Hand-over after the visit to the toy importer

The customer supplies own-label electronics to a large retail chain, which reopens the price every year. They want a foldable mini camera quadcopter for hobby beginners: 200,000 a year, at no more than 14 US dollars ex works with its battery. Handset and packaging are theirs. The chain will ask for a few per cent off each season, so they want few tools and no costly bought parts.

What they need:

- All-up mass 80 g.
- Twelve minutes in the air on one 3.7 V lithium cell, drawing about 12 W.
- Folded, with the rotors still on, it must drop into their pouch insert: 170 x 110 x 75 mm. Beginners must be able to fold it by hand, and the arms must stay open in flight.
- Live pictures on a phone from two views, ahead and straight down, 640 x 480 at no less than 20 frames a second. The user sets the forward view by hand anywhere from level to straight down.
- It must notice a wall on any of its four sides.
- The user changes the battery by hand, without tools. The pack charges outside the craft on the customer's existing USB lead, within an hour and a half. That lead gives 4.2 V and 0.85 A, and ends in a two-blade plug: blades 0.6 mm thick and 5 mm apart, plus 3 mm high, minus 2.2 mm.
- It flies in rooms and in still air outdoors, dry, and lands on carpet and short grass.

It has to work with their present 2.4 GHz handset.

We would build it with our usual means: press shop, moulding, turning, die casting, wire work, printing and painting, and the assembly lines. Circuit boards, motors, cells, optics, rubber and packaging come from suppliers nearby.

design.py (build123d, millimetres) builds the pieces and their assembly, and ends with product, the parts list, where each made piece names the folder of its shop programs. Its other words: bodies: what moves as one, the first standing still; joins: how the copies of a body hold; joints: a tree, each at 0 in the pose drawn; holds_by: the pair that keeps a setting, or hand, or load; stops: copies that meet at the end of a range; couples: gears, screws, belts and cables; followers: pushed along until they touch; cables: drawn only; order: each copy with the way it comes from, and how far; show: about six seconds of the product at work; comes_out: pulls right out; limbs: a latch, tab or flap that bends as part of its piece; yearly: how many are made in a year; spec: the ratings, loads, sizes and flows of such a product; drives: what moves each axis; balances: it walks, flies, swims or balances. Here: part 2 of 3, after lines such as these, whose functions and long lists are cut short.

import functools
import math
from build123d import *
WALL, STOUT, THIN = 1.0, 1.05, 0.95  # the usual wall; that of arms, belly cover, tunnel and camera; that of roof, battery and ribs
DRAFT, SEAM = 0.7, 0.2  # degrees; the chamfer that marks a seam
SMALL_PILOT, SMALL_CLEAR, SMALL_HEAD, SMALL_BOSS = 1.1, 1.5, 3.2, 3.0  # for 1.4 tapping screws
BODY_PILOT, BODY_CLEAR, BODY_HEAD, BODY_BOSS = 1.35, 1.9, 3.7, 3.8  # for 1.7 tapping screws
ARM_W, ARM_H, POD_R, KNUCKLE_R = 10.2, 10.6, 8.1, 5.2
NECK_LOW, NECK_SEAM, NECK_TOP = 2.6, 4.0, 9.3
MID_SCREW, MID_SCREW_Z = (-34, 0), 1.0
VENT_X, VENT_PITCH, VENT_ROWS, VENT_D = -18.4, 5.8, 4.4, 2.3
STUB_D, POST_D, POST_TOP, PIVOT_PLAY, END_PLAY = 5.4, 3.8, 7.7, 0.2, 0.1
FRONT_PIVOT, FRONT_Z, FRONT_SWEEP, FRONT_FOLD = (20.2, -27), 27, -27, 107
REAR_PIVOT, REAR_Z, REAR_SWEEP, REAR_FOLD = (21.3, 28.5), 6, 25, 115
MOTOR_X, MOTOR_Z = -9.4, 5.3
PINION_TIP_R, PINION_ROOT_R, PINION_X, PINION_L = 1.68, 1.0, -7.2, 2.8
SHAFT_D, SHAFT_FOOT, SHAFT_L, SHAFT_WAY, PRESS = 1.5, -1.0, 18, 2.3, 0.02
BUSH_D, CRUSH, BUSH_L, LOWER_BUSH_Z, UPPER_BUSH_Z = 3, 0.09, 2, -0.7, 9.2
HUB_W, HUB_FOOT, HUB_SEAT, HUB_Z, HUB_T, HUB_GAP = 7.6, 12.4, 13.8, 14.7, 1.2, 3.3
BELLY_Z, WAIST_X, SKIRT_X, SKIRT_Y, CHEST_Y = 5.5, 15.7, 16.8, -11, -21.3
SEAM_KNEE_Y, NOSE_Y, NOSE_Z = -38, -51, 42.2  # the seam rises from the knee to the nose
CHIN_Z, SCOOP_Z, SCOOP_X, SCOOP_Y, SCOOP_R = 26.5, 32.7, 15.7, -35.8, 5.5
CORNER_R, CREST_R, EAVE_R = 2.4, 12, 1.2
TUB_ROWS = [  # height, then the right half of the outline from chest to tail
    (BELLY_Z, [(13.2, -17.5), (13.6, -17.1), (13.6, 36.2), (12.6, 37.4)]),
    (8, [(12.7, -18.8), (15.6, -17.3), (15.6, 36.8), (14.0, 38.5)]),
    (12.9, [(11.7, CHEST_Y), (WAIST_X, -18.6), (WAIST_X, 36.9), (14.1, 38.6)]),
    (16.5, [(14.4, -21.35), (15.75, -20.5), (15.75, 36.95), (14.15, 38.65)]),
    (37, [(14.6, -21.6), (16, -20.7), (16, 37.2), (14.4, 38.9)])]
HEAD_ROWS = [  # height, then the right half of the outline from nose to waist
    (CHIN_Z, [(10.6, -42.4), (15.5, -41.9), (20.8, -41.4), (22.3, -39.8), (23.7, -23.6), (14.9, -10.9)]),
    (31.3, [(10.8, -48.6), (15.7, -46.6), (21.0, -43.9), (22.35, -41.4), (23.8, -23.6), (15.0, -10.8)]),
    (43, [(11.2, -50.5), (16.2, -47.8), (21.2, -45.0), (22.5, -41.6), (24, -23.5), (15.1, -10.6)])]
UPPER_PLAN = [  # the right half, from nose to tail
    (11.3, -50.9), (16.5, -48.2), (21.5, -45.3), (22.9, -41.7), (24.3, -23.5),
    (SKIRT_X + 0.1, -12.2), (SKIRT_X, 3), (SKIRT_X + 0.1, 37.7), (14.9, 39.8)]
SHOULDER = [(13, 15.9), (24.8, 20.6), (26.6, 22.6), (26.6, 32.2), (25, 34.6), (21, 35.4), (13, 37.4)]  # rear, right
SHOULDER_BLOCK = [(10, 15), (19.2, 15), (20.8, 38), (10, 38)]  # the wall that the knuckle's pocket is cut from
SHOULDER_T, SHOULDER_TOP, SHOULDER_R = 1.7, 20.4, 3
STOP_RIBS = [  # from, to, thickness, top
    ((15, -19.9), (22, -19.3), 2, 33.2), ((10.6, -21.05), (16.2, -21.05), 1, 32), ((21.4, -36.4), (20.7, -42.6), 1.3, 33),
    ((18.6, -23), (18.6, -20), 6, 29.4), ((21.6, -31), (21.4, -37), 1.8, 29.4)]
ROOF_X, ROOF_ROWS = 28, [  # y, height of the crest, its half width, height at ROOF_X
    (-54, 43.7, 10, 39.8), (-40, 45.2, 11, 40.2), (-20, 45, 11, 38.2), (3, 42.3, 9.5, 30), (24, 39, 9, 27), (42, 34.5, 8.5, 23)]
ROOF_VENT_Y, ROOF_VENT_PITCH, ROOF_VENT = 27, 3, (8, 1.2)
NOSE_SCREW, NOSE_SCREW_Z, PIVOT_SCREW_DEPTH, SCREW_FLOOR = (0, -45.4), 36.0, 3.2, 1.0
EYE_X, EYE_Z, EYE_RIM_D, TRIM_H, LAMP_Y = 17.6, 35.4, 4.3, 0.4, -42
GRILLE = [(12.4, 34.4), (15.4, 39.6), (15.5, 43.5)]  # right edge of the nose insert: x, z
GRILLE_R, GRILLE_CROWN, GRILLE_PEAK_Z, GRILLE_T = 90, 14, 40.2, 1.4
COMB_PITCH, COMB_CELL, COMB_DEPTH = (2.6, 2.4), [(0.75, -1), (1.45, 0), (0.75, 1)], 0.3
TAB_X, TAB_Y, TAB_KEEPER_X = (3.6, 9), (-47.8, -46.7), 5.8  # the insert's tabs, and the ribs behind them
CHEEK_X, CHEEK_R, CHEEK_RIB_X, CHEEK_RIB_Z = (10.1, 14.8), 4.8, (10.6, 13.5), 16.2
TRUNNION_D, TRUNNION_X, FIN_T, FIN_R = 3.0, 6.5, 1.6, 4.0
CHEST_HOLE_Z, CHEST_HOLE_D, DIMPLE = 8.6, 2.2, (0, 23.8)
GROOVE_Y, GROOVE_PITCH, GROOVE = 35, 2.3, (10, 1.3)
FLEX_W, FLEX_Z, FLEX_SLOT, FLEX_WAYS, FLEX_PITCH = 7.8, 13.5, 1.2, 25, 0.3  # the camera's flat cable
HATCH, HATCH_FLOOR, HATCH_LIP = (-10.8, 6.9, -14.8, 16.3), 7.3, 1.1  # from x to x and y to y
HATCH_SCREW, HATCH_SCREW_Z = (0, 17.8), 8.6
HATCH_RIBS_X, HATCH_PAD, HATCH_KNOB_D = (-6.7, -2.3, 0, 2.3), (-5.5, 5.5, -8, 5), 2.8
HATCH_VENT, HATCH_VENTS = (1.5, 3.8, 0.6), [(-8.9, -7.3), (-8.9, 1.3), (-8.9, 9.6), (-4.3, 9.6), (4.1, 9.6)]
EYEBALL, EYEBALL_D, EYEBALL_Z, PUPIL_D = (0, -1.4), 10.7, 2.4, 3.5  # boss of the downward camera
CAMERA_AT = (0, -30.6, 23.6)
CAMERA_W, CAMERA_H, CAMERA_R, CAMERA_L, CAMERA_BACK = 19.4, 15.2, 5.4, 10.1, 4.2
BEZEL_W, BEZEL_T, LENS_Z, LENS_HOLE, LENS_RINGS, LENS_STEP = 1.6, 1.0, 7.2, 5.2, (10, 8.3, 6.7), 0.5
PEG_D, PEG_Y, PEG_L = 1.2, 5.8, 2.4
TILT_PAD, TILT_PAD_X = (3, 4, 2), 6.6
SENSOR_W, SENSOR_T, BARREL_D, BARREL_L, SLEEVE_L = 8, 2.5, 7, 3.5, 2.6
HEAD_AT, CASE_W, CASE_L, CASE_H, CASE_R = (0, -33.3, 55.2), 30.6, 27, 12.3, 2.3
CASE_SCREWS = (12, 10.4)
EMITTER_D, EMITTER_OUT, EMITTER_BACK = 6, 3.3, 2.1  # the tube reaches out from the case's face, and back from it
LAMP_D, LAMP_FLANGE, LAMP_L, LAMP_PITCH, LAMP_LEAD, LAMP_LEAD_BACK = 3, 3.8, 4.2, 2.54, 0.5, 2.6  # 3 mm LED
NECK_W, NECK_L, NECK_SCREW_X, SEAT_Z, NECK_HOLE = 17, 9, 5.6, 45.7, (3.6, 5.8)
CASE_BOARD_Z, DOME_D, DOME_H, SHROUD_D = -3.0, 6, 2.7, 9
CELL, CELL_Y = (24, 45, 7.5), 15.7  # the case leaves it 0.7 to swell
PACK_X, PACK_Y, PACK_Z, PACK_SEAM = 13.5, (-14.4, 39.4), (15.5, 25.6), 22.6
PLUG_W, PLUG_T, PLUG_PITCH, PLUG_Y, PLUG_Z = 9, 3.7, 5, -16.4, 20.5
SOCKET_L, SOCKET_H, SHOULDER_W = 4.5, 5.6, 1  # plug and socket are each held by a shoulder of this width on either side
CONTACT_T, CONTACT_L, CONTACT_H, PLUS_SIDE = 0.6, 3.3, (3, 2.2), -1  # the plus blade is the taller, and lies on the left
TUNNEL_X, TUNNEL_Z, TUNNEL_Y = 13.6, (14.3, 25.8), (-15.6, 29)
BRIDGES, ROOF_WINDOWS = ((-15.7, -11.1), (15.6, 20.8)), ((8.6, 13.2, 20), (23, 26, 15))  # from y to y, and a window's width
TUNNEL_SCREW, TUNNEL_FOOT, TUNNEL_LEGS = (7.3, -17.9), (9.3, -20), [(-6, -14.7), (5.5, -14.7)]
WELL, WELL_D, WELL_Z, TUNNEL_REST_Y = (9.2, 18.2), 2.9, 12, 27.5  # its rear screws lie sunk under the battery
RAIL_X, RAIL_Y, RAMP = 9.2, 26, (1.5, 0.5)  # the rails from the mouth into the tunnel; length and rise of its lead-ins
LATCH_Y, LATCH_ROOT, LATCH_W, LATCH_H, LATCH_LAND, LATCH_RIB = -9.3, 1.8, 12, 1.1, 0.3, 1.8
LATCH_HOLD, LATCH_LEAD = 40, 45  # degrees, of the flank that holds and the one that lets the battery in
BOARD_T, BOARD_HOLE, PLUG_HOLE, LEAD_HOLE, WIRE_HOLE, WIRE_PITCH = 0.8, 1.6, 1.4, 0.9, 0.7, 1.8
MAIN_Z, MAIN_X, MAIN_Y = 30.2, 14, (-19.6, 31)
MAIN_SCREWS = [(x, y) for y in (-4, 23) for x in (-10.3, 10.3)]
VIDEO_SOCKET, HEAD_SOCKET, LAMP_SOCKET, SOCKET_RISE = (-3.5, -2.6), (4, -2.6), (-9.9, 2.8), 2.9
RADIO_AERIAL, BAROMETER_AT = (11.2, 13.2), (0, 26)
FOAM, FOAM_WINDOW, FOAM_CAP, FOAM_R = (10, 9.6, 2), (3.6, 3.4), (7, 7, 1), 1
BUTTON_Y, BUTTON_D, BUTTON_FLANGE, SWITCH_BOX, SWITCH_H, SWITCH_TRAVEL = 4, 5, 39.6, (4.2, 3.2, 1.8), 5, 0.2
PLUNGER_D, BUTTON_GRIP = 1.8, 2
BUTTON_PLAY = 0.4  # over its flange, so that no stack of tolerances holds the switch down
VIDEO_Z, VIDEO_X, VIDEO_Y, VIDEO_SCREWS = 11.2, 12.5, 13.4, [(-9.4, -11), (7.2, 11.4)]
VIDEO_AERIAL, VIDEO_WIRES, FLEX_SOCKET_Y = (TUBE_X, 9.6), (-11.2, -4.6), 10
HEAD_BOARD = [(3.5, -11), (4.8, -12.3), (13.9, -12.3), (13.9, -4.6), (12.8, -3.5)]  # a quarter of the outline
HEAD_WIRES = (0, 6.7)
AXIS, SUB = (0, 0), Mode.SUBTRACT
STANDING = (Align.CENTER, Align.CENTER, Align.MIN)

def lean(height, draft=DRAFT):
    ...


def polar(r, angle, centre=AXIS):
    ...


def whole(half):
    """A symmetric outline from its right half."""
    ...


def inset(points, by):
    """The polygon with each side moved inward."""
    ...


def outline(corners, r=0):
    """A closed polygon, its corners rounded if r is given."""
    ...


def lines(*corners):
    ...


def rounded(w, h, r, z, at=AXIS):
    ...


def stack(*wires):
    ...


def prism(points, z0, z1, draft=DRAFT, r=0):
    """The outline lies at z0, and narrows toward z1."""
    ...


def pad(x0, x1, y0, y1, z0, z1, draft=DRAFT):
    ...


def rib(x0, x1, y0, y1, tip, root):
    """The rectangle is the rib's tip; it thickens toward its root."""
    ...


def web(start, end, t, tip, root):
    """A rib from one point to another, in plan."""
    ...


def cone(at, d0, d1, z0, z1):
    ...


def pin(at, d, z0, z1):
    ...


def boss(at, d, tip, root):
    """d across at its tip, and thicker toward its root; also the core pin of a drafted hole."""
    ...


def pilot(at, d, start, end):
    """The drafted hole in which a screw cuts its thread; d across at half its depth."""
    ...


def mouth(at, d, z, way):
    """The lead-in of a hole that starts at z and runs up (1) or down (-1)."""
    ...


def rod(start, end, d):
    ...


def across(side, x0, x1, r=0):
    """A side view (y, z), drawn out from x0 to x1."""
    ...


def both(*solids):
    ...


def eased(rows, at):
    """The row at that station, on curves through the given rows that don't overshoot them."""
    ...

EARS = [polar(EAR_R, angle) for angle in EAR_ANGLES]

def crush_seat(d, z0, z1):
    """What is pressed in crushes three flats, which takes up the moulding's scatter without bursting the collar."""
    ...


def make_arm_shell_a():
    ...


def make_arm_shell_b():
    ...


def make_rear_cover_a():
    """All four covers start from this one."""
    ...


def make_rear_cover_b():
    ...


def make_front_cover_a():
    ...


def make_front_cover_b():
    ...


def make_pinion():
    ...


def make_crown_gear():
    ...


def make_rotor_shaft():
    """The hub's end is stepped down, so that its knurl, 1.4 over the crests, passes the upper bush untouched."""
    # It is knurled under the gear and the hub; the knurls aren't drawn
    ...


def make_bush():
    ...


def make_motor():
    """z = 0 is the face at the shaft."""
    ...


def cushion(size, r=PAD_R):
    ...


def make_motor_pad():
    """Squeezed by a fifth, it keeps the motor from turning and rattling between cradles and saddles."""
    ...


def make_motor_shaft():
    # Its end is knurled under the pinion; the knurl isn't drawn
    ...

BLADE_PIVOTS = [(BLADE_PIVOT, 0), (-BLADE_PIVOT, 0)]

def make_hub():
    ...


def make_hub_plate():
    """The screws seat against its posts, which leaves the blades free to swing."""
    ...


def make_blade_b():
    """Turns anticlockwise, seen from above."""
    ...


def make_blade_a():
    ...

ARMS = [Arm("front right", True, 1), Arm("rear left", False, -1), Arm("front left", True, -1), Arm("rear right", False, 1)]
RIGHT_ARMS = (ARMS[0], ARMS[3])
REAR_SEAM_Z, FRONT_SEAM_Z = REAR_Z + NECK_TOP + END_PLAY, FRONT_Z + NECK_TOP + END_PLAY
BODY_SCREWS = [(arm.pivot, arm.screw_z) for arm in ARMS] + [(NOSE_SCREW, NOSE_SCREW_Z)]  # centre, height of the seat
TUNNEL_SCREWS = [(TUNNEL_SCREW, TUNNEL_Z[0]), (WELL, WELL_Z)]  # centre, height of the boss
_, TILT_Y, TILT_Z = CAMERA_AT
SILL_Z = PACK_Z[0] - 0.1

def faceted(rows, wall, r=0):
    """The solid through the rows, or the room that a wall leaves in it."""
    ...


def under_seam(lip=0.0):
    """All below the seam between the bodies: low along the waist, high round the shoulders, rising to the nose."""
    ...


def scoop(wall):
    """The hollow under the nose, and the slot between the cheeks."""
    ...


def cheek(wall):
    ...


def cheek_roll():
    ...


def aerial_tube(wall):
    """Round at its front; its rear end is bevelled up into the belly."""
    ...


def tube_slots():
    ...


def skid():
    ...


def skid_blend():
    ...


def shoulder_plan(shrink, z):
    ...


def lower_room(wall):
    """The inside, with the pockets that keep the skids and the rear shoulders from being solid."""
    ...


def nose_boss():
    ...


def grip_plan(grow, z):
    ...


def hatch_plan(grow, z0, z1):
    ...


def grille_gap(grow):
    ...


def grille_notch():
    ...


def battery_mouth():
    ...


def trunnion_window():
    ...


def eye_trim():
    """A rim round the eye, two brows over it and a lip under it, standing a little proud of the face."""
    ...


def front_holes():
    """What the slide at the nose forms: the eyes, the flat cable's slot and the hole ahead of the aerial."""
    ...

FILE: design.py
@functools.cache
def make_lower_body():
    with BuildPart() as body:
        add([faceted(TUB_ROWS, 0), faceted(HEAD_ROWS, 0, CORNER_R)])
        add(scoop(0), mode=SUB)
        add([*both(cheek(0), skid(), rib(*CHEEK_RIB_X, TILT_Y, CHEST_Y + 2.3, CHEEK_RIB_Z, TILT_Z - 1.6)), aerial_tube(0)])
        add(both(cheek_roll(), skid_blend()))
        # Rear shoulders: a plate, and a block beside the knuckle
        plate = stack(shoulder_plan(0.8, BELLY_Z), shoulder_plan(0, BELLY_Z + 0.9), shoulder_plan(0, BELLY_Z + SHOULDER_T))
        block = prism(SHOULDER, BELLY_Z + SHOULDER_T, REAR_SEAM_Z - 0.1) & prism(SHOULDER_BLOCK, BELLY_Z, SHOULDER_TOP)
        add(both(plate, block))
        add(both(eye_trim()))
        add(under_seam(lip=1), mode=Mode.INTERSECT)
        with BuildPart(mode=SUB):
            add(lower_room(WALL))
            # Bosses and rests of the tunnel, seats of the lamps, and keepers of the nose insert
            add(both(*(boss(at, SMALL_BOSS + 0.1, z, 4) for at, z in TUNNEL_SCREWS)), mode=SUB)
            add(both(rib(TUNNEL_X - 0.6, SKIRT_X, TUNNEL_REST_Y - WALL / 2, TUNNEL_REST_Y + WALL / 2, TUNNEL_Z[0], 4)), mode=SUB)
            add(both(rib(EYE_X - 3.2, EYE_X + 5.4, LAMP_Y - WALL, LAMP_Y, EYE_Z + 2.6, CHIN_Z - 0.5)), mode=SUB)
            add(both(rib(TAB_KEEPER_X, TAB_KEEPER_X + WALL, TAB_Y[1] + 0.1, LAMP_Y - WALL, SCOOP_Z + 2.4, SCOOP_Z)), mode=SUB)
            add(nose_boss(), mode=SUB)
            # Rails carry the battery from the mouth to the ramp of the tunnel's floor
            add(both(rib(RAIL_X - THIN / 2, RAIL_X + THIN / 2, RAIL_Y, PACK_Y[1], SILL_Z, BELLY_Z)), mode=SUB)
            # Buttresses behind the front arms' stops, and their ties to the hinges' seats
            add(both(*(web(*where, CHIN_Z + WALL / 2) for where in STOP_RIBS)), mode=SUB)
        # Hinges: a seat, the pocket with its stops, the stub and post on which the arm stands by itself, and the detent's grooves
        for arm in RIGHT_ARMS:
            top, tip = arm.screw_z + SCREW_FLOOR, arm.z + POST_TOP
            within = faceted(HEAD_ROWS, 0.3) if arm.front else prism(inset(SHOULDER, 0.1), 0, SHOULDER_TOP, 0)
            add(both(pin(arm.pivot, 2 * KNUCKLE_R - 0.2, arm.z, arm.floor) & within))
            add(both(arm.pocket()), mode=SUB)
            add(both(pin(arm.pivot, STUB_D, arm.floor, top - 0.3), cone(arm.pivot, STUB_D, STUB_D - 0.6, top - 0.3, top)))
            add(both(boss(arm.pivot, POST_D - 0.1, tip - 0.3, top), cone(arm.pivot, POST_D - 0.1, POST_D - 0.5, tip - 0.3, tip)))
            add(both(*arm.grooves()), mode=SUB)
        add([hole for at, z in BODY_SCREWS for hole in (boss(at, BODY_HEAD, z, z - 5), pilot(at, BODY_CLEAR - 0.05, z + 5, z))], mode=SUB)
        add(both(mouth(FRONT_PIVOT, BODY_HEAD, CHIN_Z, 1), mouth(REAR_PIVOT, BODY_HEAD, BELLY_Z, 1)), mode=SUB)
        add(mouth(NOSE_SCREW, BODY_HEAD + 0.1, SCOOP_Z, 1), mode=SUB)
        add(both(*(pilot(at, SMALL_PILOT, z, z - 4.6) for at, z in TUNNEL_SCREWS)), mode=SUB)
        # Trunnions of the camera, each with a fin that ends the tilt
        add(both(trunnion_window()), mode=SUB)
        add(both(rod((TRUNNION_X, TILT_Y, TILT_Z), (CHEEK_X[0] + 1, TILT_Y, TILT_Z), TRUNNION_D),
                 pad(TRUNNION_X + 0.1, TRUNNION_X + 1.7, TILT_Y - FIN_T / 2, TILT_Y + FIN_T / 2, TILT_Z - 1, TILT_Z - FIN_R, 0)))
        # Openings: belly hatch, battery grip and bay, nose insert, eyes, and the slots of the aerial's tube
        add([hatch_plan(0.1, 4, BELLY_Z + WALL + 0.05), battery_mouth(), grille_notch(), *front_holes()], mode=SUB)
        add([*tube_slots(), pin(DIMPLE, 1, 5, BELLY_Z + 0.2)], mode=SUB)
    return body.part


# ---------------------------------------------------------------- upper body, nose insert and belly cover
NECK_SCREWS = [(x, HEAD_AT[1]) for x in (-NECK_SCREW_X, NECK_SCREW_X)]
NECK_SCREW_Z = SEAT_Z - 2 * STOUT
DOWN_LENS_Z, HATCH_TOP = EYEBALL_Z + STOUT, HATCH_FLOOR + STOUT


def under_roof(wall):
    """All below the roof: a crest between two slopes, falling toward the tail."""
    def section(y):
        _, crest, half, edge = eased(ROOF_ROWS, y)
        sharp = Face(outline([(x, y, z) for x, z in whole([(ROOF_X, 0), (ROOF_X, edge - 1.2 * wall), (half - wall / 4, crest - wall)])]))
        return sharp.fillet_2d(CREST_R - wall, sharp.vertices().group_by(Axis.Z)[-1]).outer_wire()
    return Solid.make_loft([section(y) for y in range(ROOF_ROWS[0][0], ROOF_ROWS[-1][0] + 1, 8)])


def upper_room(wall):
    shoulder = stack(shoulder_plan(wall, REAR_SEAM_Z - 1), shoulder_plan(wall + 0.08, SHOULDER_TOP - wall))
    return (prism(inset(whole(UPPER_PLAN), wall), REAR_SEAM_Z - 1, 50, r=CORNER_R - wall) & under_roof(wall)) + both(shoulder)


def battery_bay():
    return rib(-TUNNEL_X, TUNNEL_X, 35, 45, TUNNEL_Z[1], 10)


def roof_z(y):
    return eased(ROOF_ROWS, y)[1]


@functools.cache
def make_upper_body():
    over = SEAT_Z + 2
    with BuildPart() as body:
        add(prism(whole(UPPER_PLAN), REAR_SEAM_Z, 50, r=CORNER_R) & under_roof(0))
        sides = [face for face in body.faces() if face.bounding_box().min.Z < SHOULDER_TOP]
        fillet([edge for face in sides for edge in face.edges() if edge.bounding_box().min.Z > SHOULDER_TOP], EAVE_R)
        add(both(stack(shoulder_plan(0, REAR_SEAM_Z), shoulder_plan(0.08, SHOULDER_TOP - 0.6), shoulder_plan(0.6, SHOULDER_TOP))))
        # Seat of the obstacle head
        add(stack(rounded(NECK_W + 4, NECK_L + 4, 6, SEAT_Z - 1.5, HEAD_AT[:2]), rounded(NECK_W + 2, NECK_L + 2, 5, SEAT_Z, HEAD_AT[:2])))
        add(under_seam(), mode=SUB)
        with BuildPart(mode=SUB):
            add(upper_room(THIN))
            # Shoulders over the knuckles, screw bosses and the button's collar
            for arm in RIGHT_ARMS:
                add(both(boss(arm.pivot, POST_D + 1.4, arm.z + NECK_TOP + END_PLAY, over if arm.front else SHOULDER_TOP)), mode=SUB)
            add([boss(NOSE_SCREW, BODY_BOSS, NOSE_Z - 1.7, over), boss((0, BUTTON_Y), BUTTON_D + 2.6, BUTTON_FLANGE + BUTTON_PLAY, over)], mode=SUB)
            add([boss(at, SMALL_BOSS + 0.6, NECK_SCREW_Z, over) for at in NECK_SCREWS], mode=SUB)
            # A keel guides the battery's top from the mouth to the tunnel's roof
            add(rib(-THIN / 2, THIN / 2, MAIN_Y[1] + 0.4, PACK_Y[1], TUNNEL_Z[1], over), mode=SUB)
        # Spigots enter the knuckles and seat on the lower body's posts; two ribs back the nose insert
        for arm in RIGHT_ARMS:
            foot = arm.z + POST_TOP
            add(both(boss(arm.pivot, POST_D - 0.1, foot + 0.3, arm.z + NECK_TOP + 0.5)))
            add(both(cone(arm.pivot, POST_D - 0.6, POST_D - 0.1, foot, foot + 0.3)))
        add(boss(NOSE_SCREW, BODY_BOSS - 0.1, NOSE_SCREW_Z + SCREW_FLOOR, NOSE_Z - 1.2))
        add(both(rib(4, 4 + WALL, NOSE_Y + GRILLE_T + 0.25, TAB_Y[1] - 0.3, GRILLE_PEAK_Z - 0.2, NOSE_Z + 1.4)))
        add([pilot(arm.pivot, BODY_PILOT, arm.z + POST_TOP, arm.screw_z + 10) for arm in ARMS], mode=SUB)
        add(pilot(NOSE_SCREW, BODY_PILOT, NOSE_SCREW_Z + SCREW_FLOOR, NOSE_SCREW_Z + 6.9), mode=SUB)
        add([boss((0, BUTTON_Y), BUTTON_D + 0.4, over, BUTTON_FLANGE - 2), battery_bay()], mode=SUB)
        add(mouth((0, BUTTON_Y), BUTTON_D + 0.5, BUTTON_FLANGE + BUTTON_PLAY, 1), mode=SUB)
        # Holes for the head's screws and wires, and vents over the barometer
        with BuildSketch(Plane.XY.offset(over)):
            with Locations(HEAD_AT[:2]):
                Rectangle(*NECK_HOLE)
            with Locations(NECK_SCREWS):
                Circle(SMALL_CLEAR / 2)
            with Locations((0, ROOF_VENT_Y)), GridLocations(ROOF_VENT_PITCH, 0, 4, 1):
                SlotOverall(*ROOF_VENT, rotation=90)
        extrude(amount=MAIN_Z - over, mode=SUB)
    return body.part


def grille_face(back):
    """The solid behind the nose insert's front, which curves both ways."""
    axis = Axis((0, NOSE_Y + GRILLE_R + back, 0), (0, 0, 1))
    a, b, c = ((0, *polar(GRILLE_CROWN, 180 + angle, (NOSE_Y + back + GRILLE_CROWN, GRILLE_PEAK_Z))) for angle in (35, 10, -20))
    profile = Face(Wire([Edge.make_three_point_arc(a, b, c), *lines(c, (0, TILT_Y, c[2]), (0, TILT_Y, a[2]), a)]))
    flanks = prism(whole([(1, -55.8 + back), (25, -42.6 + back), (25, -35)]), 25, 50, 0)
    return Solid.revolve(profile, 40, axis).rotate(axis, -20) & flanks


@functools.cache
def make_nose_insert():
    (wide, high), sill, (front, back), foot = COMB_PITCH, GRILLE[0][1], TAB_Y, SCOOP_Z + WALL + 0.1
    with BuildPart() as comb:
        with BuildSketch(Plane.XZ.offset(40)):
            with Locations([(i * wide, sill + 1.3 + (k + i % 2 / 2) * high) for i in range(-5, 6) for k in range(-(i % 2), 4)]):
                Polygon(*whole(COMB_CELL), align=None)
            Polygon(*inset(whole([*GRILLE[:2], (11.6, NOSE_Z - 0.1)]), 0.4), align=None, mode=Mode.INTERSECT)
        extrude(amount=15)
        add(grille_face(COMB_DEPTH), mode=SUB)
    with BuildPart() as insert:
        add((grille_face(0) - grille_face(GRILLE_T)) & grille_gap(0))
        # Tabs behind the sill
        add(both(across([(front, foot), (back, foot), (back, sill + 1), (front - 1.1, sill + 1.2), (front - 0.8, sill), (front, sill)], *TAB_X)))
        add(under_seam().translate((0, 0, -0.05)), mode=Mode.INTERSECT)
        add(comb.part, mode=SUB)
    return insert.part


@functools.cache
def make_belly_cover():
    (x0, x1, y0, y1), lip, knob = HATCH, BELLY_Z + WALL + 0.05, (0, HATCH_PAD[2])
    with BuildPart() as cover:
        add(hatch_plan(0, BELLY_Z, HATCH_TOP))
        add([pad(x0, x1, y0 - HATCH_LIP, y0 + 1, lip, HATCH_TOP, 0), pad(x0 - HATCH_LIP, x0 + 1, y0, y1, lip, HATCH_TOP, 0)])
        notch = HATCH_RIBS_X[0] - 0.8
        recess = [(x0 + WALL, y0 + 3.6), (notch, y0 + 3), (notch, y0 + WALL), (x1 - WALL, y0 + WALL), (x1 - WALL, y1 - 1.6), (x0 + WALL, y1 - 1.6)]
        add(prism(recess, BELLY_Z, HATCH_FLOOR), mode=SUB)
        # Ribs, the knob, and the boss of the downward camera
        add([rib(x - WALL / 2, x + WALL / 2, y0 + 0.5, y1 - 1, BELLY_Z + 0.3, HATCH_FLOOR + 0.1) for x in HATCH_RIBS_X])
        add(rib(*HATCH_PAD, BELLY_Z + 0.15, HATCH_FLOOR + 0.1))
        add([Solid.make_sphere(HATCH_KNOB_D / 2, Plane((*knob, BELLY_Z + 0.4)), angle2=0), pin(knob, HATCH_KNOB_D, BELLY_Z + 0.4, HATCH_FLOOR + 0.1)])
        add(boss(EYEBALL, EYEBALL_D, EYEBALL_Z, BELLY_Z + 0.2))
        chamfer(cover.edges().group_by(Axis.Z)[0], 0.7)
        # Posts of the video board, the boss of the screw, and the camera's seat
        add([post for at in VIDEO_SCREWS for post in (boss(at, SMALL_BOSS, VIDEO_Z, HATCH_TOP), pin(at, SMALL_BOSS + 0.2, lip + 0.05, HATCH_TOP))])
        add(pin(HATCH_SCREW, BODY_HEAD + 2 * WALL, HATCH_TOP, HATCH_SCREW_Z + SCREW_FLOOR))
        add([boss(EYEBALL, BARREL_D + 0.08, DOWN_LENS_Z, HATCH_TOP), pin(EYEBALL, PUPIL_D, 0, HATCH_TOP)], mode=SUB)
        with Locations((*EYEBALL, DOWN_LENS_Z + BARREL_L - 0.1)):
            Box(SENSOR_W + 0.4, SENSOR_W + 0.4, SENSOR_T, align=STANDING, mode=SUB)
        with BuildSketch(), Locations(HATCH_VENTS):
            RectangleRounded(*HATCH_VENT)
        extrude(amount=HATCH_TOP, mode=SUB)
        add([pilot(at, SMALL_PILOT, VIDEO_Z, VIDEO_Z - 3.7) for at in VIDEO_SCREWS], mode=SUB)
        add([boss(HATCH_SCREW, BODY_HEAD, HATCH_SCREW_Z, 5), pin(HATCH_SCREW, BODY_CLEAR, 5, VIDEO_Z)], mode=SUB)
    return cover.part


PACK_L, PACK_MID = PACK_Y[1] - PACK_Y[0], (0, sum(PACK_Y) / 2)
SOCKET_Z, TUNNEL_OUT = PACK_SEAM - SOCKET_H, TUNNEL_X + 0.1 + WALL
PLUG_BACK, PLUG_FACE = PLUG_Y - PLUG_T / 2, PLUG_Y + PLUG_T / 2


def tunnel_windows():
    """Over each bridge of the floor the roof and the walls are open, for the mould."""
    floor, top = TUNNEL_Z[0], TUNNEL_Z[1] + 2
    spread = lean(top - floor, 1.5)
    return [across([(y0, floor), (y1, floor), (y1 + spread, top), (y0 - spread, top)], -20, 20) for y0, y1 in BRIDGES]


def tunnel_arch():
    """Between the bridges the side walls are cut away, to save weight."""
    return pad(-20, 20, BRIDGES[0][1] + 3.5, BRIDGES[1][0] - 3.5, TUNNEL_Z[0] - 1, TUNNEL_Z[1] - 2.5, 5)


def tunnel_funnel(lift=0):
    """The wedge under the roof's rear edge, which turns up toward the tail."""
    (run, rise), end, z = RAMP, TUNNEL_Y[1], TUNNEL_Z[1] + lift
    return across([(end - run, z), (end - run, z - rise), (end, z - rise), (end, z + rise)], -TUNNEL_X, TUNNEL_X)


def latch_flanks():
    """Where the bump's holding and leading flanks meet the roof."""
    hold, lead = (LATCH_LAND / 2 + LATCH_H / math.tan(math.radians(angle)) for angle in (LATCH_HOLD, LATCH_LEAD))
    return LATCH_Y - hold, LATCH_Y + lead


@functools.cache
def make_battery_tunnel():
    (floor, roof), (y0, y1), (foot_x, foot_y), stop = TUNNEL_Z, TUNNEL_Y, TUNNEL_FOOT, PACK_Y[0] - 0.15
    deck, pocket, (hold, lead), (run, rise) = floor + STOUT, PLUG_W / 2 + 0.15, latch_flanks(), RAMP
    with BuildPart() as tunnel:
        add(pad(-TUNNEL_OUT, TUNNEL_OUT, y0, y1, floor, roof + STOUT, 0.6))
        add(pad(-TUNNEL_X - 0.1, TUNNEL_X + 0.1, y0 - 1, y1 + 1, floor - 0.1, roof, 0.6), mode=SUB)
        add([window & pad(-20, 20, -30, 40, floor + 3, 30, 0) for window in tunnel_windows()], mode=SUB)
        add([tunnel_arch(), *(pad(-w / 2, w / 2, a, b, roof - 1, roof + 2, 0) for a, b, w in ROOF_WINDOWS)], mode=SUB)
        add(tunnel_funnel(lift=STOUT))
        add(tunnel_funnel(), mode=SUB)
        # The floor's two bridges, whose rear edges turn down as ramps; the front one leaves room for the camera's socket
        for (a, b), gap in zip(BRIDGES, (FLEX_W / 2 + 1.5, 0)):
            add(pad(-TUNNEL_X - 0.3, TUNNEL_X + 0.3, max(a, y0), b - run, floor, deck, 0))
            add(both(across([(b - run, floor), (b, floor - rise), (b, deck - rise), (b - run, deck)], gap, TUNNEL_X + 0.3)))
        # Front foot with a pocket that holds the plug both ways, and whose lips stop the battery; two legs hold the belly cover down
        add(pad(-foot_x, foot_x, foot_y, y0, floor, deck, 0))
        with BuildPart():
            add(rib(-pocket - THIN, pocket + THIN, PLUG_BACK - 0.1 - THIN, stop, PLUG_Z + 1.5, floor + 0.5))
            add(pad(-pocket, pocket, PLUG_BACK - 0.1, PLUG_FACE - WALL, PLUG_Z + 1.5, floor), mode=SUB)
            add(pad(SHOULDER_W - pocket, pocket - SHOULDER_W, PLUG_Y, 0, PLUG_Z + 1.5, floor), mode=SUB)
        add([boss(at, 1.8, HATCH_TOP, floor + 0.5) for at in TUNNEL_LEGS])
        # Bosses for the belly cover's screw and the flight board
        add(boss(HATCH_SCREW, BODY_BOSS, HATCH_SCREW_Z + SCREW_FLOOR, floor + 0.5))
        add([boss(at, SMALL_BOSS, MAIN_Z, roof + 0.5) for at in MAIN_SCREWS])
        add([pilot(at, SMALL_PILOT, MAIN_Z, roof + 0.6) for at in MAIN_SCREWS], mode=SUB)
        add(pilot(HATCH_SCREW, BODY_PILOT, HATCH_SCREW_Z + SCREW_FLOOR, floor + STOUT), mode=SUB)
        # Four screws hold it to the lower body: two through the foot, and two in wells of the rear bridge
        add(both(boss(WELL, WELL_D + 2 * WALL, WELL_Z, floor + 0.3)))
        add(both(boss(WELL, WELL_D, WELL_Z + STOUT, deck), *(pin(at, SMALL_CLEAR, z, deck) for at, z in TUNNEL_SCREWS)), mode=SUB)
        # The latch: a tongue in the roof, rooted on a cross rib, whose bump drops into the battery's lid.
        # A pull pushes the tongue toward its root, so the flank that holds is the flatter one: a steep one would lock
        add(both(pad(LATCH_W / 2, LATCH_W / 2 + 1, y0, LATCH_ROOT, roof - 1, roof + 2, 0)), mode=SUB)
        add(rib(-TUNNEL_X - 0.3, TUNNEL_X + 0.3, LATCH_ROOT + 0.3, LATCH_ROOT + 0.3 + THIN, roof + STOUT + LATCH_RIB, roof + 0.5))
        bump = [(hold, roof), (LATCH_Y - LATCH_LAND / 2, roof - LATCH_H), (LATCH_Y + LATCH_LAND / 2, roof - LATCH_H), (lead, roof)]
        add(across(bump, 1 - LATCH_W / 2, LATCH_W / 2 - 1))
    return tunnel.part


def pack_plan(shrink, z):
    return rounded(2 * (PACK_X - shrink), PACK_L - 2 * shrink, max(1.2 - shrink, 0.2), z, PACK_MID)


def socket_window():
    return rib(-PLUG_W / 2 - 0.05, PLUG_W / 2 + 0.05, PACK_Y[0] - 1, PACK_Y[0] + 2, SOCKET_Z, PACK_SEAM + 1)


@functools.cache
def make_battery_tray():
    low, behind_socket = PACK_Z[0], PACK_Y[0] + SOCKET_L
    with BuildPart() as tray:
        add(stack(pack_plan(0.5, low), pack_plan(lean(7), low + 0.4), pack_plan(0, PACK_SEAM)))
        add(stack(grip_plan(-0.25, BELLY_Z), grip_plan(-0.1, low + 0.45)))
        add([stack(pack_plan(THIN + lean(6), low + THIN), pack_plan(THIN, PACK_SEAM)), socket_window()], mode=SUB)
        add(stack(grip_plan(-0.25 - WALL, BELLY_Z + WALL + 0.5), grip_plan(-0.1 - WALL, low + WALL + 0.1)), mode=SUB)
        with BuildSketch(Plane.XY.offset(BELLY_Z)), Locations((0, GROOVE_Y)), GridLocations(0, GROOVE_PITCH, 1, 3):
            SlotOverall(*GROOVE)
        extrude(amount=0.5, mode=SUB)
        # The socket's bed and back stops; its shoulders bear on the front wall
        add(pad(-PLUG_W / 2, PLUG_W / 2, PACK_Y[0] + 0.6, behind_socket, low + 0.5, SOCKET_Z, 0))
        add(both(rib(PLUG_W / 2 - 1.1, PLUG_W / 2 + 1.1, behind_socket + 0.05, behind_socket + 0.95, PLUG_Z - 1, low + 0.5)))
    return tray.part

@functools.cache
def make_battery_lid():
    high, (hold, lead), half = PACK_Z[1], latch_flanks(), LATCH_W / 2 - 0.7
    front, floor = hold + (TUNNEL_Z[1] - high) / math.tan(math.radians(LATCH_HOLD)), high - WALL
    with BuildPart() as lid:
        add(stack(pack_plan(0, PACK_SEAM), pack_plan(lean(3), high - 0.4), pack_plan(0.5, high)))
        add(stack(pack_plan(WALL, PACK_SEAM), pack_plan(WALL + lean(3), high - THIN)), mode=SUB)
        # Two ribs locate it in the tray
        add(both(rib(PACK_X - 2 * WALL - 0.05, PACK_X - WALL - 0.1, PACK_Y[0] + WALL + 0.1, PACK_Y[0] + 4, PACK_SEAM - 1, high - 0.5)))
        # The latch drops into a blind pocket ahead of the cell, so the case stays closed
        add(rib(-half - WALL, half + WALL, front - WALL, lead + WALL, floor - STOUT, high - 0.5))
        add(pad(-half, half, front, lead, high, floor), mode=SUB)
    return lid.part


def make_cell():
    """Pouch cell with its protection board at the head."""
    w, length, t = CELL
    with BuildPart() as cell:
        Box(w, length, t, align=STANDING)
        fillet(cell.edges().filter_by(Axis.Y), 1.2)
        with BuildSketch(Plane.XZ.offset(length / 2)), Locations((0, t / 2 + 0.5)):
            Rectangle(w - 5, t - 3)
        extrude(amount=1.2)
    return cell.part


def contact_blades(grow):
    """Plus and minus differ in height, so that the charging lead can't be put in reversed."""
    half, z = CONTACT_T / 2 + grow, PLUG_Z - 0.6
    return [pad(x - half, x + half, PLUG_Y, PACK_Y[0] + CONTACT_L + grow, z - h / 2 - grow, z + h / 2 + grow, 0)
            for (x, _), h in zip(PLUG_PINS, CONTACT_H)]


def make_battery_socket():
    with BuildPart() as socket:
        with Locations((0, PACK_Y[0] + SOCKET_L / 2, SOCKET_Z)):
            Box(PLUG_W, SOCKET_L, SOCKET_H, align=STANDING)
        with Locations((0, PACK_Y[0] + (SOCKET_L + STOUT) / 2, SOCKET_Z)):
            Box(PLUG_W + 2 * SHOULDER_W, SOCKET_L - STOUT, SOCKET_H, align=STANDING)
        add(contact_blades(0.02), mode=SUB)
    return socket.part


def make_battery_plug():
    """Two pins solder it to the flight board; its back and shoulders sit in the tunnel's pocket, which takes push and pull."""
    with BuildPart() as plug:
        with Locations((0, PLUG_Y, SOCKET_Z)):
            Box(PLUG_W, PLUG_T, MAIN_Z - SOCKET_Z, align=STANDING)
        chamfer(plug.edges().group_by(Axis.Z)[0], 0.3)
        add(both(pad(PLUG_W / 2 - SHOULDER_W, PLUG_W, PLUG_FACE - WALL - 0.1, 0, SOCKET_Z, MAIN_Z, 0)), mode=SUB)
        with BuildSketch(Plane.XY.offset(MAIN_Z)), Locations(PLUG_PINS):
            Circle(PLUG_HOLE / 2 - 0.1)
        extrude(amount=BOARD_T + 1)
        add(contact_blades(0))
    return plug.part


# ---------------------------------------------------------------- cameras
PEGS = [(0, PEG_Y), (0, -PEG_Y)]
CAMERA_FACE = CAMERA_L - 0.4


def camera_plan(shrink, z):
    return rounded(CAMERA_W - 2 * shrink, CAMERA_H - 2 * shrink, CAMERA_R - shrink, z)


def trunnion_seat():
    return rod((-CAMERA_W, 0, 0), (CAMERA_W, 0, 0), TRUNNION_D + PIVOT_PLAY)


@functools.cache
def make_camera_front():
    taper, sleeve = lean(CAMERA_L), BARREL_D + 2 * WALL
    with BuildPart() as front:
        add(stack(camera_plan(SEAM, 0), camera_plan(0, SEAM), camera_plan(taper, CAMERA_L)))
        # The bezel's spigot, and the sunken face inside it
        add(stack(*(camera_plan(BEZEL_W + taper + 0.05, z) for z in (CAMERA_L, CAMERA_L + 0.4))))
        add(stack(camera_plan(BEZEL_W + 0.8, CAMERA_L + 0.4), camera_plan(BEZEL_W + 1.0, CAMERA_FACE)), mode=SUB)
        with BuildPart(mode=SUB):
            add(stack(camera_plan(STOUT, 0), camera_plan(STOUT + taper, CAMERA_FACE - WALL)))
            # Lens sleeve, peg sockets and the ribs that stop the tilt at straight down
            add(cone(AXIS, sleeve, sleeve + 0.3, LENS_Z - SLEEVE_L, LENS_Z), mode=SUB)
            add(cone(AXIS, sleeve + 0.3, LENS_RINGS[0] + 2 * WALL, LENS_Z, CAMERA_FACE), mode=SUB)
            add([boss(at, PEG_D + 2 * WALL + 0.1, 0, CAMERA_FACE) for at in PEGS], mode=SUB)
            add(both(rib(TRUNNION_X + 0.2, CAMERA_W / 2, FIN_T / 2 + 0.01, FIN_T / 2 + 1.3, 2.2, CAMERA_FACE)), mode=SUB)
        for k, d in enumerate(LENS_RINGS):
            add(cone(AXIS, d, d - 0.9, CAMERA_FACE - k * LENS_STEP + 0.01, CAMERA_FACE - (k + 1) * LENS_STEP), mode=SUB)
        add([pin(AXIS, LENS_HOLE, 0, CAMERA_FACE), pin(AXIS, BARREL_D + 0.08, 0, LENS_Z), mouth(AXIS, BARREL_D, LENS_Z - SLEEVE_L, 1)], mode=SUB)
        add([trunnion_seat(), *(pin(at, PEG_D + 0.1, 0, PEG_L + 0.4) for at in PEGS)], mode=SUB)
    return front.part


@functools.cache
def make_camera_back():
    with BuildPart() as back:
        add(stack(camera_plan(SEAM, 0), camera_plan(0, -SEAM), camera_plan(0.25, 0.8 - CAMERA_BACK), camera_plan(0.9, -CAMERA_BACK)))
        with BuildPart(mode=SUB):
            add(stack(camera_plan(STOUT, 0), camera_plan(STOUT + 0.4, STOUT - CAMERA_BACK)))
            # Peg bosses, and the ribs that stop the tilt at level
            add([boss(at, PEG_D + 1.2, 0, -CAMERA_BACK) for at in PEGS], mode=SUB)
            add(both(rib(TRUNNION_X + 0.2, CAMERA_W / 2, 0.2 - FIN_R, 1.6 - FIN_R, -FIN_T / 2 - 0.01, -CAMERA_BACK)), mode=SUB)
        with Locations(PEGS):
            Cylinder(PEG_D / 2, PEG_L, align=STANDING)
        chamfer(back.edges().group_by(Axis.Z)[-1], 0.15)
        add(trunnion_seat(), mode=SUB)
        with Locations((0, 0, -CAMERA_BACK)):
            Box(FLEX_W + 0.4, FLEX_SLOT, 4 * WALL, mode=SUB)
    return back.part


def make_tilt_pad():
    """The trunnion squeezes it by about a sixth, and its friction keeps the tilt set."""
    return cushion(TILT_PAD)


def make_camera_bezel():
    w, h, r = (size - 2 * lean(CAMERA_L) for size in (CAMERA_W, CAMERA_H, 2 * CAMERA_R))
    with BuildPart() as bezel:
        with BuildSketch(Plane.XY.offset(CAMERA_L)):
            RectangleRounded(w, h, r / 2)
            RectangleRounded(w - 2 * BEZEL_W, h - 2 * BEZEL_W, r / 2 - BEZEL_W, mode=SUB)
        extrude(amount=BEZEL_T)
        fillet(bezel.faces().sort_by(Axis.Z)[-1].outer_wire().edges(), 0.4)
    return bezel.part


def make_camera_module():
    """The lens looks along +z from z = 0."""
    with BuildPart() as module:
        with BuildSketch(Plane.XZ):
            Polygon((0, -0.5), (0.8, -0.5), (1.6, 0), (BARREL_D / 2, 0), (BARREL_D / 2, -BARREL_L), (0, -BARREL_L), align=None)
        revolve(axis=Axis.Z)
        with BuildSketch(Plane.XY.offset(-BARREL_L)):
            Rectangle(SENSOR_W, SENSOR_W)
        extrude(amount=-SENSOR_T)
    return module.part


# ---------------------------------------------------------------- obstacle head: its origin is the middle of its seam
CASE_HOLES = [(sx * CASE_SCREWS[0], sy * CASE_SCREWS[1]) for sx in (-1, 1) for sy in (-1, 1)]
CASE_SCREW_Z, NECK_FOOT = CASE_BOARD_Z - WALL, SEAT_Z - HEAD_AT[2]
EMITTERS = [(270, CASE_L / 2), (0, CASE_W / 2), (90, CASE_L / 2), (180, CASE_W / 2)]  # direction, distance of the face


def case_half(wall, way):
    """The upper (1) or lower (-1) half of the case, or the room in it."""
    w, h = CASE_W / 2 - wall, CASE_H / 2 - wall
    half = pad(-w, w, wall - CASE_L / 2, CASE_L / 2 - wall, 0, way * h, 1)
    half = half.fillet(CASE_R - wall, [e for e in half.edges().filter_by(Axis.Y) if abs(e.center().Z) > 1])
    return half if wall else half.chamfer(SEAM, None, [e for e in half.edges() if abs(e.center().Z) < SEAM])


def emitter_seats():
    return [rod((*polar(reach - 1.5, angle), 0), (*polar(reach + 1, angle), 0), EMITTER_D + 0.1) for angle, reach in EMITTERS]


def case_neck(wall):
    return stack(*(rounded(NECK_W + 2 * (grow - wall), NECK_L + 2 * (grow - wall), NECK_L / 2 - 0.3 + grow - wall, z + wall)
                   for grow, z in ((0, NECK_FOOT), (0.15, 0.3 - CASE_H / 2))))


@functools.cache
def make_head_base():
    screws = [(x, 0) for x, _ in NECK_SCREWS]
    with BuildPart() as base:
        add([case_half(0, -1), case_neck(0)])
        with BuildPart(mode=SUB):
            add([case_half(STOUT, -1), case_neck(STOUT)])
            add([boss(at, SMALL_HEAD + 2 * WALL, CASE_BOARD_Z, NECK_FOOT) for at in CASE_HOLES], mode=SUB)
            add([boss(at, SMALL_BOSS, NECK_FOOT + 4.6, NECK_FOOT) for at in screws], mode=SUB)
        add([boss(at, SMALL_HEAD + 0.2, CASE_SCREW_Z, NECK_FOOT) for at in CASE_HOLES], mode=SUB)
        add([*emitter_seats(), *(pilot(at, SMALL_PILOT, NECK_FOOT, NECK_FOOT + 3.7) for at in screws)], mode=SUB)
        with BuildSketch():
            Rectangle(*NECK_HOLE)
            with Locations(CASE_HOLES):
                Circle(SMALL_CLEAR / 2)
        extrude(amount=NECK_FOOT, mode=SUB)
    return base.part


@functools.cache
def make_head_lid():
    foot = CASE_BOARD_Z + BOARD_T
    with BuildPart() as lid:
        add(case_half(0, 1))
        add([case_half(WALL, 1), *emitter_seats()], mode=SUB)
        Hole(DOME_D / 2 + 0.05)
        # A shroud reaches down onto the board all round the receiver, and shuts the emitters' stray light out
        with BuildPart():
            add(boss(AXIS, SHROUD_D + 2 * THIN - 0.1, foot, CASE_H / 2 - 0.5))
            add(cone(AXIS, SHROUD_D, SHROUD_D - 2 * lean(CASE_H / 2 - foot), foot, CASE_H / 2), mode=SUB)
        # Posts that press the board onto the base
        add([boss(at, SMALL_BOSS, foot, CASE_H / 2 - 0.5) for at in CASE_HOLES])
        add([pilot(at, SMALL_PILOT, foot, foot + 5.2) for at in CASE_HOLES], mode=SUB)
        # Ribs behind the tubes' flanges keep a push on a tube off its emitter's leads
        for angle, reach in EMITTERS:
            back = reach - EMITTER_BACK - 0.15
            add(rib(back - WALL, back, -2, 2, LAMP_FLANGE / 2 + 0.4, CASE_H / 2 - 0.5).rotate(Axis.Z, angle))
    return lid.part


def make_emitter_tube():
    """z = 0 is the case's face; the flange lies behind the wall."""
    bore, r, flange = LAMP_D / 2 + 0.03, EMITTER_D / 2, -STOUT - 0.07
    with BuildPart() as tube:
        with BuildSketch(Plane.XZ):
            Polygon((bore + 0.07, -EMITTER_BACK), (r + 0.6, -EMITTER_BACK), (r + 0.6, flange), (r, flange),
                    (r - 0.06, EMITTER_OUT - SEAM), (r - 0.06 - SEAM, EMITTER_OUT), (bore, EMITTER_OUT), align=None)
        revolve(axis=Axis.Z)
    return tube.part


def make_receiver_dome():
    # A light guide: its hollow 45 degree cone mirrors light from all sides down onto the receiver
    r, inside, top, rim = DOME_D / 2, CASE_H / 2 - WALL, CASE_H / 2 + DOME_H, 1.05
    with BuildPart() as dome:
        with BuildSketch(Plane.XZ):
            Polygon((0, inside - rim), (r + 1, inside - rim), (r + 1, inside), (r, inside), (r - 0.05, top),
                    (r - rim, top), (0, top - r + rim), align=None)
        revolve(axis=Axis.Z)
    return dome.part


def make_lamp(lead=3):
    """3 mm LED: it shines along +z, and its flange's front is z = 0."""
    with BuildPart() as lamp:
        Cylinder(LAMP_D / 2, LAMP_L - LAMP_D / 2, align=STANDING)
        with Locations((0, 0, LAMP_L - LAMP_D / 2)):
            Sphere(LAMP_D / 2)
        with BuildSketch():
            Circle(LAMP_FLANGE / 2)
        extrude(amount=-1)
        with BuildSketch(), GridLocations(LAMP_PITCH, 0, 2, 1):
            Rectangle(LAMP_LEAD, LAMP_LEAD)
        extrude(amount=-lead)
    return lamp.part


def make_emitter():
    """Its leads are bent down into the board."""
    with BuildPart() as emitter:
        add(make_lamp(LAMP_LEAD_BACK + LAMP_LEAD / 2))
        with BuildSketch(Plane.XZ), Locations((0, -LAMP_LEAD_BACK)), GridLocations(LAMP_PITCH, 0, 2, 1):
            Rectangle(LAMP_LEAD, LAMP_LEAD)
        extrude(amount=0.7 - CASE_BOARD_Z)
    return emitter.part


def emitter_place(angle, reach):
    return Location(Plane(Vector(HEAD_AT) + Vector(polar(reach, angle)), x_dir=polar(1, angle + 90), z_dir=polar(1, angle)))


# ---------------------------------------------------------------- boards and button
MAIN_OUTLINE = whole([(MAIN_X - 4.5, MAIN_Y[0]), (MAIN_X, MAIN_Y[0] + 4.5), (MAIN_X, MAIN_Y[1] - 1), (MAIN_X - 1, MAIN_Y[1])])
VIDEO_OUTLINE = whole([(VIDEO_X - 1, -VIDEO_Y), (VIDEO_X, 1 - VIDEO_Y), (VIDEO_X, VIDEO_Y - 1), (VIDEO_X - 1, VIDEO_Y)])
HEAD_OUTLINE = whole(HEAD_BOARD + [(x, -y) for x, y in reversed(HEAD_BOARD)])
PLUG_PINS = [(side * PLUG_PITCH / 2, PLUG_Y) for side in (PLUS_SIDE, -PLUS_SIDE)]  # plus, minus
VIDEO_WIRE_HOLES = [(VIDEO_WIRES[0], VIDEO_WIRES[1] + (k - 1.5) * WIRE_PITCH) for k in range(4)]
HEAD_WIRE_HOLES = [(HEAD_WIRES[0] + (k - 1) * WIRE_PITCH, HEAD_WIRES[1]) for k in range(3)]
EMITTER_LEADS = [[polar(side * LAMP_PITCH / 2, angle + 90, polar(reach - EMITTER_BACK - LAMP_LEAD_BACK, angle)) for side in (-1, 1)]
                 for angle, reach in EMITTERS]
SWITCH_Z = MAIN_Z + BOARD_T


def bare_board(plan, *holes):
    with BuildPart() as board:
        with BuildSketch():
            Polygon(*plan, align=None)
            for d, places in holes:
                with Locations(places):
                    Circle(d / 2, mode=SUB)
        extrude(amount=BOARD_T, dir=(0, 0, 1))
    return board.part


def make_flight_board():
    wires = [RADIO_AERIAL, *(at for arm in ARMS for at in arm.lead_holes)]
    return bare_board(MAIN_OUTLINE, (BOARD_HOLE, MAIN_SCREWS), (PLUG_HOLE, PLUG_PINS), (WIRE_HOLE, wires))


def make_video_board():
    return bare_board(VIDEO_OUTLINE, (BOARD_HOLE, VIDEO_SCREWS), (WIRE_HOLE, [VIDEO_AERIAL, *VIDEO_WIRE_HOLES]))


def make_obstacle_board():
    leads = [at for pair in EMITTER_LEADS for at in pair]
    return bare_board(HEAD_OUTLINE, (BOARD_HOLE, CASE_HOLES), (WIRE_HOLE, HEAD_WIRE_HOLES), (LEAD_HOLE, leads))


def make_barometer_foam():
    """A frame round the sensor, whose port stays free: the air reaches it sideways, through the open cells."""
    with BuildPart() as frame:
        add(cushion(FOAM, FOAM_R))
        with BuildSketch():
            RectangleRounded(*FOAM_WINDOW, FOAM_R / 2)
        extrude(amount=FOAM[2], mode=SUB)
    return frame.part


def make_barometer_cap():
    """It roofs the frame, 1 over the sensor, against light and draught."""
    return cushion(FOAM_CAP, FOAM_R)


def make_switch():
    with BuildPart() as switch:
        Box(*SWITCH_BOX, align=STANDING)
        with Locations((0, 0, 0.7)):
            Cylinder(PLUNGER_D / 2 + 0.05, SWITCH_H, align=STANDING, mode=SUB)
    return switch.part


def make_switch_plunger():
    with BuildPart() as plunger:
        with BuildSketch(Plane.XY.offset(SWITCH_H)):
            Circle(PLUNGER_D / 2)
        extrude(amount=0.7 + SWITCH_TRAVEL - SWITCH_H)
    return plunger.part


def make_power_button():
    """It is pressed onto the switch's plunger, and stands there while the upper body is lowered over it."""
    r, top, seat, under = BUTTON_D / 2, roof_z(BUTTON_Y) + 0.9, SWITCH_Z + SWITCH_H, BUTTON_FLANGE - WALL
    stem, foot = PLUNGER_D / 2 + WALL, seat - BUTTON_GRIP
    with BuildPart() as button:
        with BuildSketch(Plane.XZ):
            Polygon((0, foot), (stem, foot), (stem + 0.06, under), (r + 1, under), (r + 1, BUTTON_FLANGE),
                    (r + 0.05, BUTTON_FLANGE), (r, top - 0.6), (r - 0.6, top), (0, top), align=None)
        revolve(axis=Axis.Z)
        add([crush_seat(PLUNGER_D, foot, seat), mouth(AXIS, PLUNGER_D - 0.3, foot, 1), boss(AXIS, 1.1, top - WALL, seat)], mode=SUB)
    return button.part


def make_screw(d, length):
    """Pan-head tapping screw with a cross recess; the origin is under its head."""
    head, high = round(1.9 * d, 1), 0.83 * d
    with BuildPart() as screw:
        with BuildSketch(Plane.XZ):
            Polygon((0, -length), (0.15, -length), (d / 2, 0.8 * d - length), (d / 2, 0), (head / 2, 0),
                    (head / 2, 0.58 * high), (0.35 * head, high), (0, high), align=None)
        revolve(axis=Axis.Z)
        add([pad(-a * d, a * d, -b * d, b * d, high, 0.35 * high, 6) for a, b in ((0.55, 0.13), (0.13, 0.55))], mode=SUB)
    return screw.part


FLIP = Rot(180, 0, 0)
CAMERA = Location(CAMERA_AT, (90, 0, 0))

if __name__ == "__main__":
    A, B = ARMS[:2], ARMS[2:]
    shell_a, shell_b, blade_a, blade_b = make_arm_shell_a(), make_arm_shell_b(), make_blade_a(), make_blade_b()
    motor, motor_shaft, motor_pad, pinion, crown = make_motor(), make_motor_shaft(), make_motor_pad(), make_pinion(), make_crown_gear()
    shaft, bush, hub, hub_plate = make_rotor_shaft(), make_bush(), make_hub(), make_hub_plate()
    module, tilt_pad, tube, emitter, lamp = make_camera_module(), make_tilt_pad(), make_emitter_tube(), make_emitter(), make_lamp()
    pod_screw, small_screw, short_screw = (make_screw(1.4, length) for length in (6, 5, 4))
    pivot_screw, body_screw = (make_screw(1.7, length) for length in (8, 6))
    assembly = Compound(children=[
        Location() * make_lower_body(),  # Lower body-1
        Location() * make_upper_body(),  # Upper body-1
        Location() * make_nose_insert(),  # Nose insert-1
        Location() * make_belly_cover(),  # Belly cover-1
        Location() * make_battery_tunnel(),  # Battery tunnel-1
        *[arm.place * shell_a for arm in A],  # Arm shell A
        *[arm.place * shell_b for arm in B],  # Arm shell B
        A[0].place * make_front_cover_a(),  # Front cover A-1
        A[1].place * make_rear_cover_a(),  # Rear cover A-1
        B[0].place * make_front_cover_b(),  # Front cover B-1
        B[1].place * make_rear_cover_b(),  # Rear cover B-1
        *[arm.motor * motor for arm in ARMS],  # Motor
        *[arm.motor * motor_shaft for arm in ARMS],  # Motor shaft
        *[arm.place * Pos(VENT_X + VENT_PITCH / 2, 0, WALL) * motor_pad for arm in ARMS],  # Motor pad
        *[arm.motor * Location((0, 0, PINION_X - MOTOR_X), (0, 0, 180)) * pinion for arm in ARMS],  # Pinion
        *[arm.place * crown for arm in ARMS],  # Crown gear
        *[arm.place * Pos(0, 0, SHAFT_FOOT) * shaft for arm in ARMS],  # Rotor shaft
        *[arm.place * Pos(0, 0, z) * bush for z in (UPPER_BUSH_Z, LOWER_BUSH_Z) for arm in ARMS],  # Bush
        *[arm.rotor * hub for arm in ARMS],  # Hub
        *[arm.rotor * hub_plate for arm in ARMS],  # Hub plate
        *[place * blade_a for arm in A for place in arm.blades],  # Blade A
        *[place * blade_b for arm in B for place in arm.blades],  # Blade B
        *[arm.place * Pos(*at) * FLIP * pod_screw for arm in ARMS for at in EARS],  # Pod screw
        *[arm.place * Pos(*MID_SCREW, MID_SCREW_Z) * FLIP * short_screw for arm in ARMS],  # Arm screw
        *[arm.rotor * Pos(*at, HUB_SEAT) * FLIP * small_screw for arm in ARMS for at in BLADE_PIVOTS],  # Blade screw
        *[Pos(*arm.pivot, arm.screw_z) * FLIP * pivot_screw for arm in ARMS],  # Pivot screw
        *[Pos(*at, z) * FLIP * body_screw for at, z in ((NOSE_SCREW, NOSE_SCREW_Z), (HATCH_SCREW, HATCH_SCREW_Z))],  # Body screw
        *[Pos(side * x, y, z + STOUT) * small_screw for (x, y), z in TUNNEL_SCREWS for side in (-1, 1)],  # Tunnel screw
        *[Pos(*at, MAIN_Z + BOARD_T) * short_screw for at in MAIN_SCREWS],  # Flight board screw
        *[Pos(*at, VIDEO_Z + BOARD_T) * short_screw for at in VIDEO_SCREWS],  # Video board screw
        *[Pos(HEAD_AT) * Pos(*at, CASE_SCREW_Z) * FLIP * small_screw for at in CASE_HOLES],  # Head screw
        *[Pos(*at, NECK_SCREW_Z) * FLIP * small_screw for at in NECK_SCREWS],  # Neck screw
        CAMERA * make_camera_front(),  # Camera front-1
        CAMERA * make_camera_back(),  # Camera back-1
        CAMERA * make_camera_bezel(),  # Camera bezel-1
        *[CAMERA * Pos(side * TILT_PAD_X, 0, STOUT - CAMERA_BACK) * tilt_pad for side in (-1, 1)],  # Tilt pad
        *[place * module for place in (CAMERA * Pos(0, 0, LENS_Z), Pos(*EYEBALL, DOWN_LENS_Z) * FLIP)],  # Camera module
        Pos(HEAD_AT) * make_head_base(),  # Head base-1
        Pos(HEAD_AT) * make_head_lid(),  # Head lid-1
        Pos(HEAD_AT) * make_receiver_dome(),  # Receiver dome-1
        Pos(HEAD_AT) * Pos(0, 0, CASE_BOARD_Z) * make_obstacle_board(),  # Obstacle board-1
        *[emitter_place(*where) * tube for where in EMITTERS],  # Emitter tube
        *[emitter_place(*where) * Pos(0, 0, -EMITTER_BACK) * emitter for where in EMITTERS],  # Infrared emitter
        *[Location((side * EYE_X, LAMP_Y, EYE_Z), (90, 0, 0)) * lamp for side in (-1, 1)],  # Lamp
        Pos(0, 0, MAIN_Z) * make_flight_board(),  # Flight board-1
        Pos(0, 0, VIDEO_Z) * make_video_board(),  # Video board-1
        Pos(*BAROMETER_AT, SWITCH_Z) * make_barometer_foam(),  # Barometer foam-1
        Pos(*BAROMETER_AT, SWITCH_Z + FOAM[2]) * make_barometer_cap(),  # Barometer cap-1
        Pos(0, BUTTON_Y, SWITCH_Z) * make_switch(),  # Switch-1
        Pos(0, BUTTON_Y, SWITCH_Z) * make_switch_plunger(),  # Switch plunger-1
        Pos(0, BUTTON_Y) * make_power_button(),  # Power button-1
        Location() * make_battery_plug(),  # Battery plug-1
        Location() * make_battery_tray(),  # Battery tray-1
        Location() * make_battery_lid(),  # Battery lid-1
        Location() * make_battery_socket(),  # Battery socket-1
        Pos(0, CELL_Y, PACK_Z[0] + THIN) * make_cell(),  # Cell-1
    ])


# ---------------------------------------------------------------- the product
UP, DOWN, AHEAD, BEHIND = [0, 0, 1], [0, 0, -1], [0, -1, 0], [0, 1, 0]
GREY, DARK, BLACK, AMBER = "#56626e plastic", "#363b42 plastic", "#1d1e21 plastic", "#c9781a plastic"
MOTOR = "coreless brushed DC motor 714, 7 x 14, 3.7 V, 55000 rpm, 0.7 ohm, knurled shaft, with leads"
LIPO = "lithium polymer cell 752445, 3.7 V 850 mAh 15C, with protection board (12 A) that reads its own thermistor"
SWITCH = "tactile switch 4.2 x 3.2 x 5, 12 V 50 mA"
PACK_CONNECTOR = "polarised two-blade battery connector with shoulders, 5 pitch, 10 A"
CAMERA_MODULE = "camera module OV2640 with JPEG encoder, 640 x 480 at 25 frames/s, 8 x 8, 25-way tail, 2.8 V 0.14 W"
SOCKET_TOP, LEAD_D = SWITCH_Z + SOCKET_RISE, 0.6


def copies(name, *numbers):
    return [f"{name}-{n}" for n in numbers]


def put(names, way=None, travel=30):
    step = {"put": [names] if isinstance(names, str) else names}
    return step | {"from": list(way), "travel": travel} if way else step


def group(name, *steps):
    return {"group": name, "steps": list(steps)}


def made(material, finish, *names):
    return {name: {"folder": name.lower().replace(" ", "_"), "material": material, "finish": finish} for name in names}


def bought(what, material, finish, grams, **more):
    return {"bought": what, "material": material, "finish": finish, "grams": grams, **more}


def screws_of(size, finish, *names):
    return {name: {"bought": f"TAPPING {size}", "finish": finish} for name in names}


def wire(d, finish, *points, body="frame"):
    return {"d": d, "finish": finish, "through": [[body, list(p), list(way)] for p, way in points]}
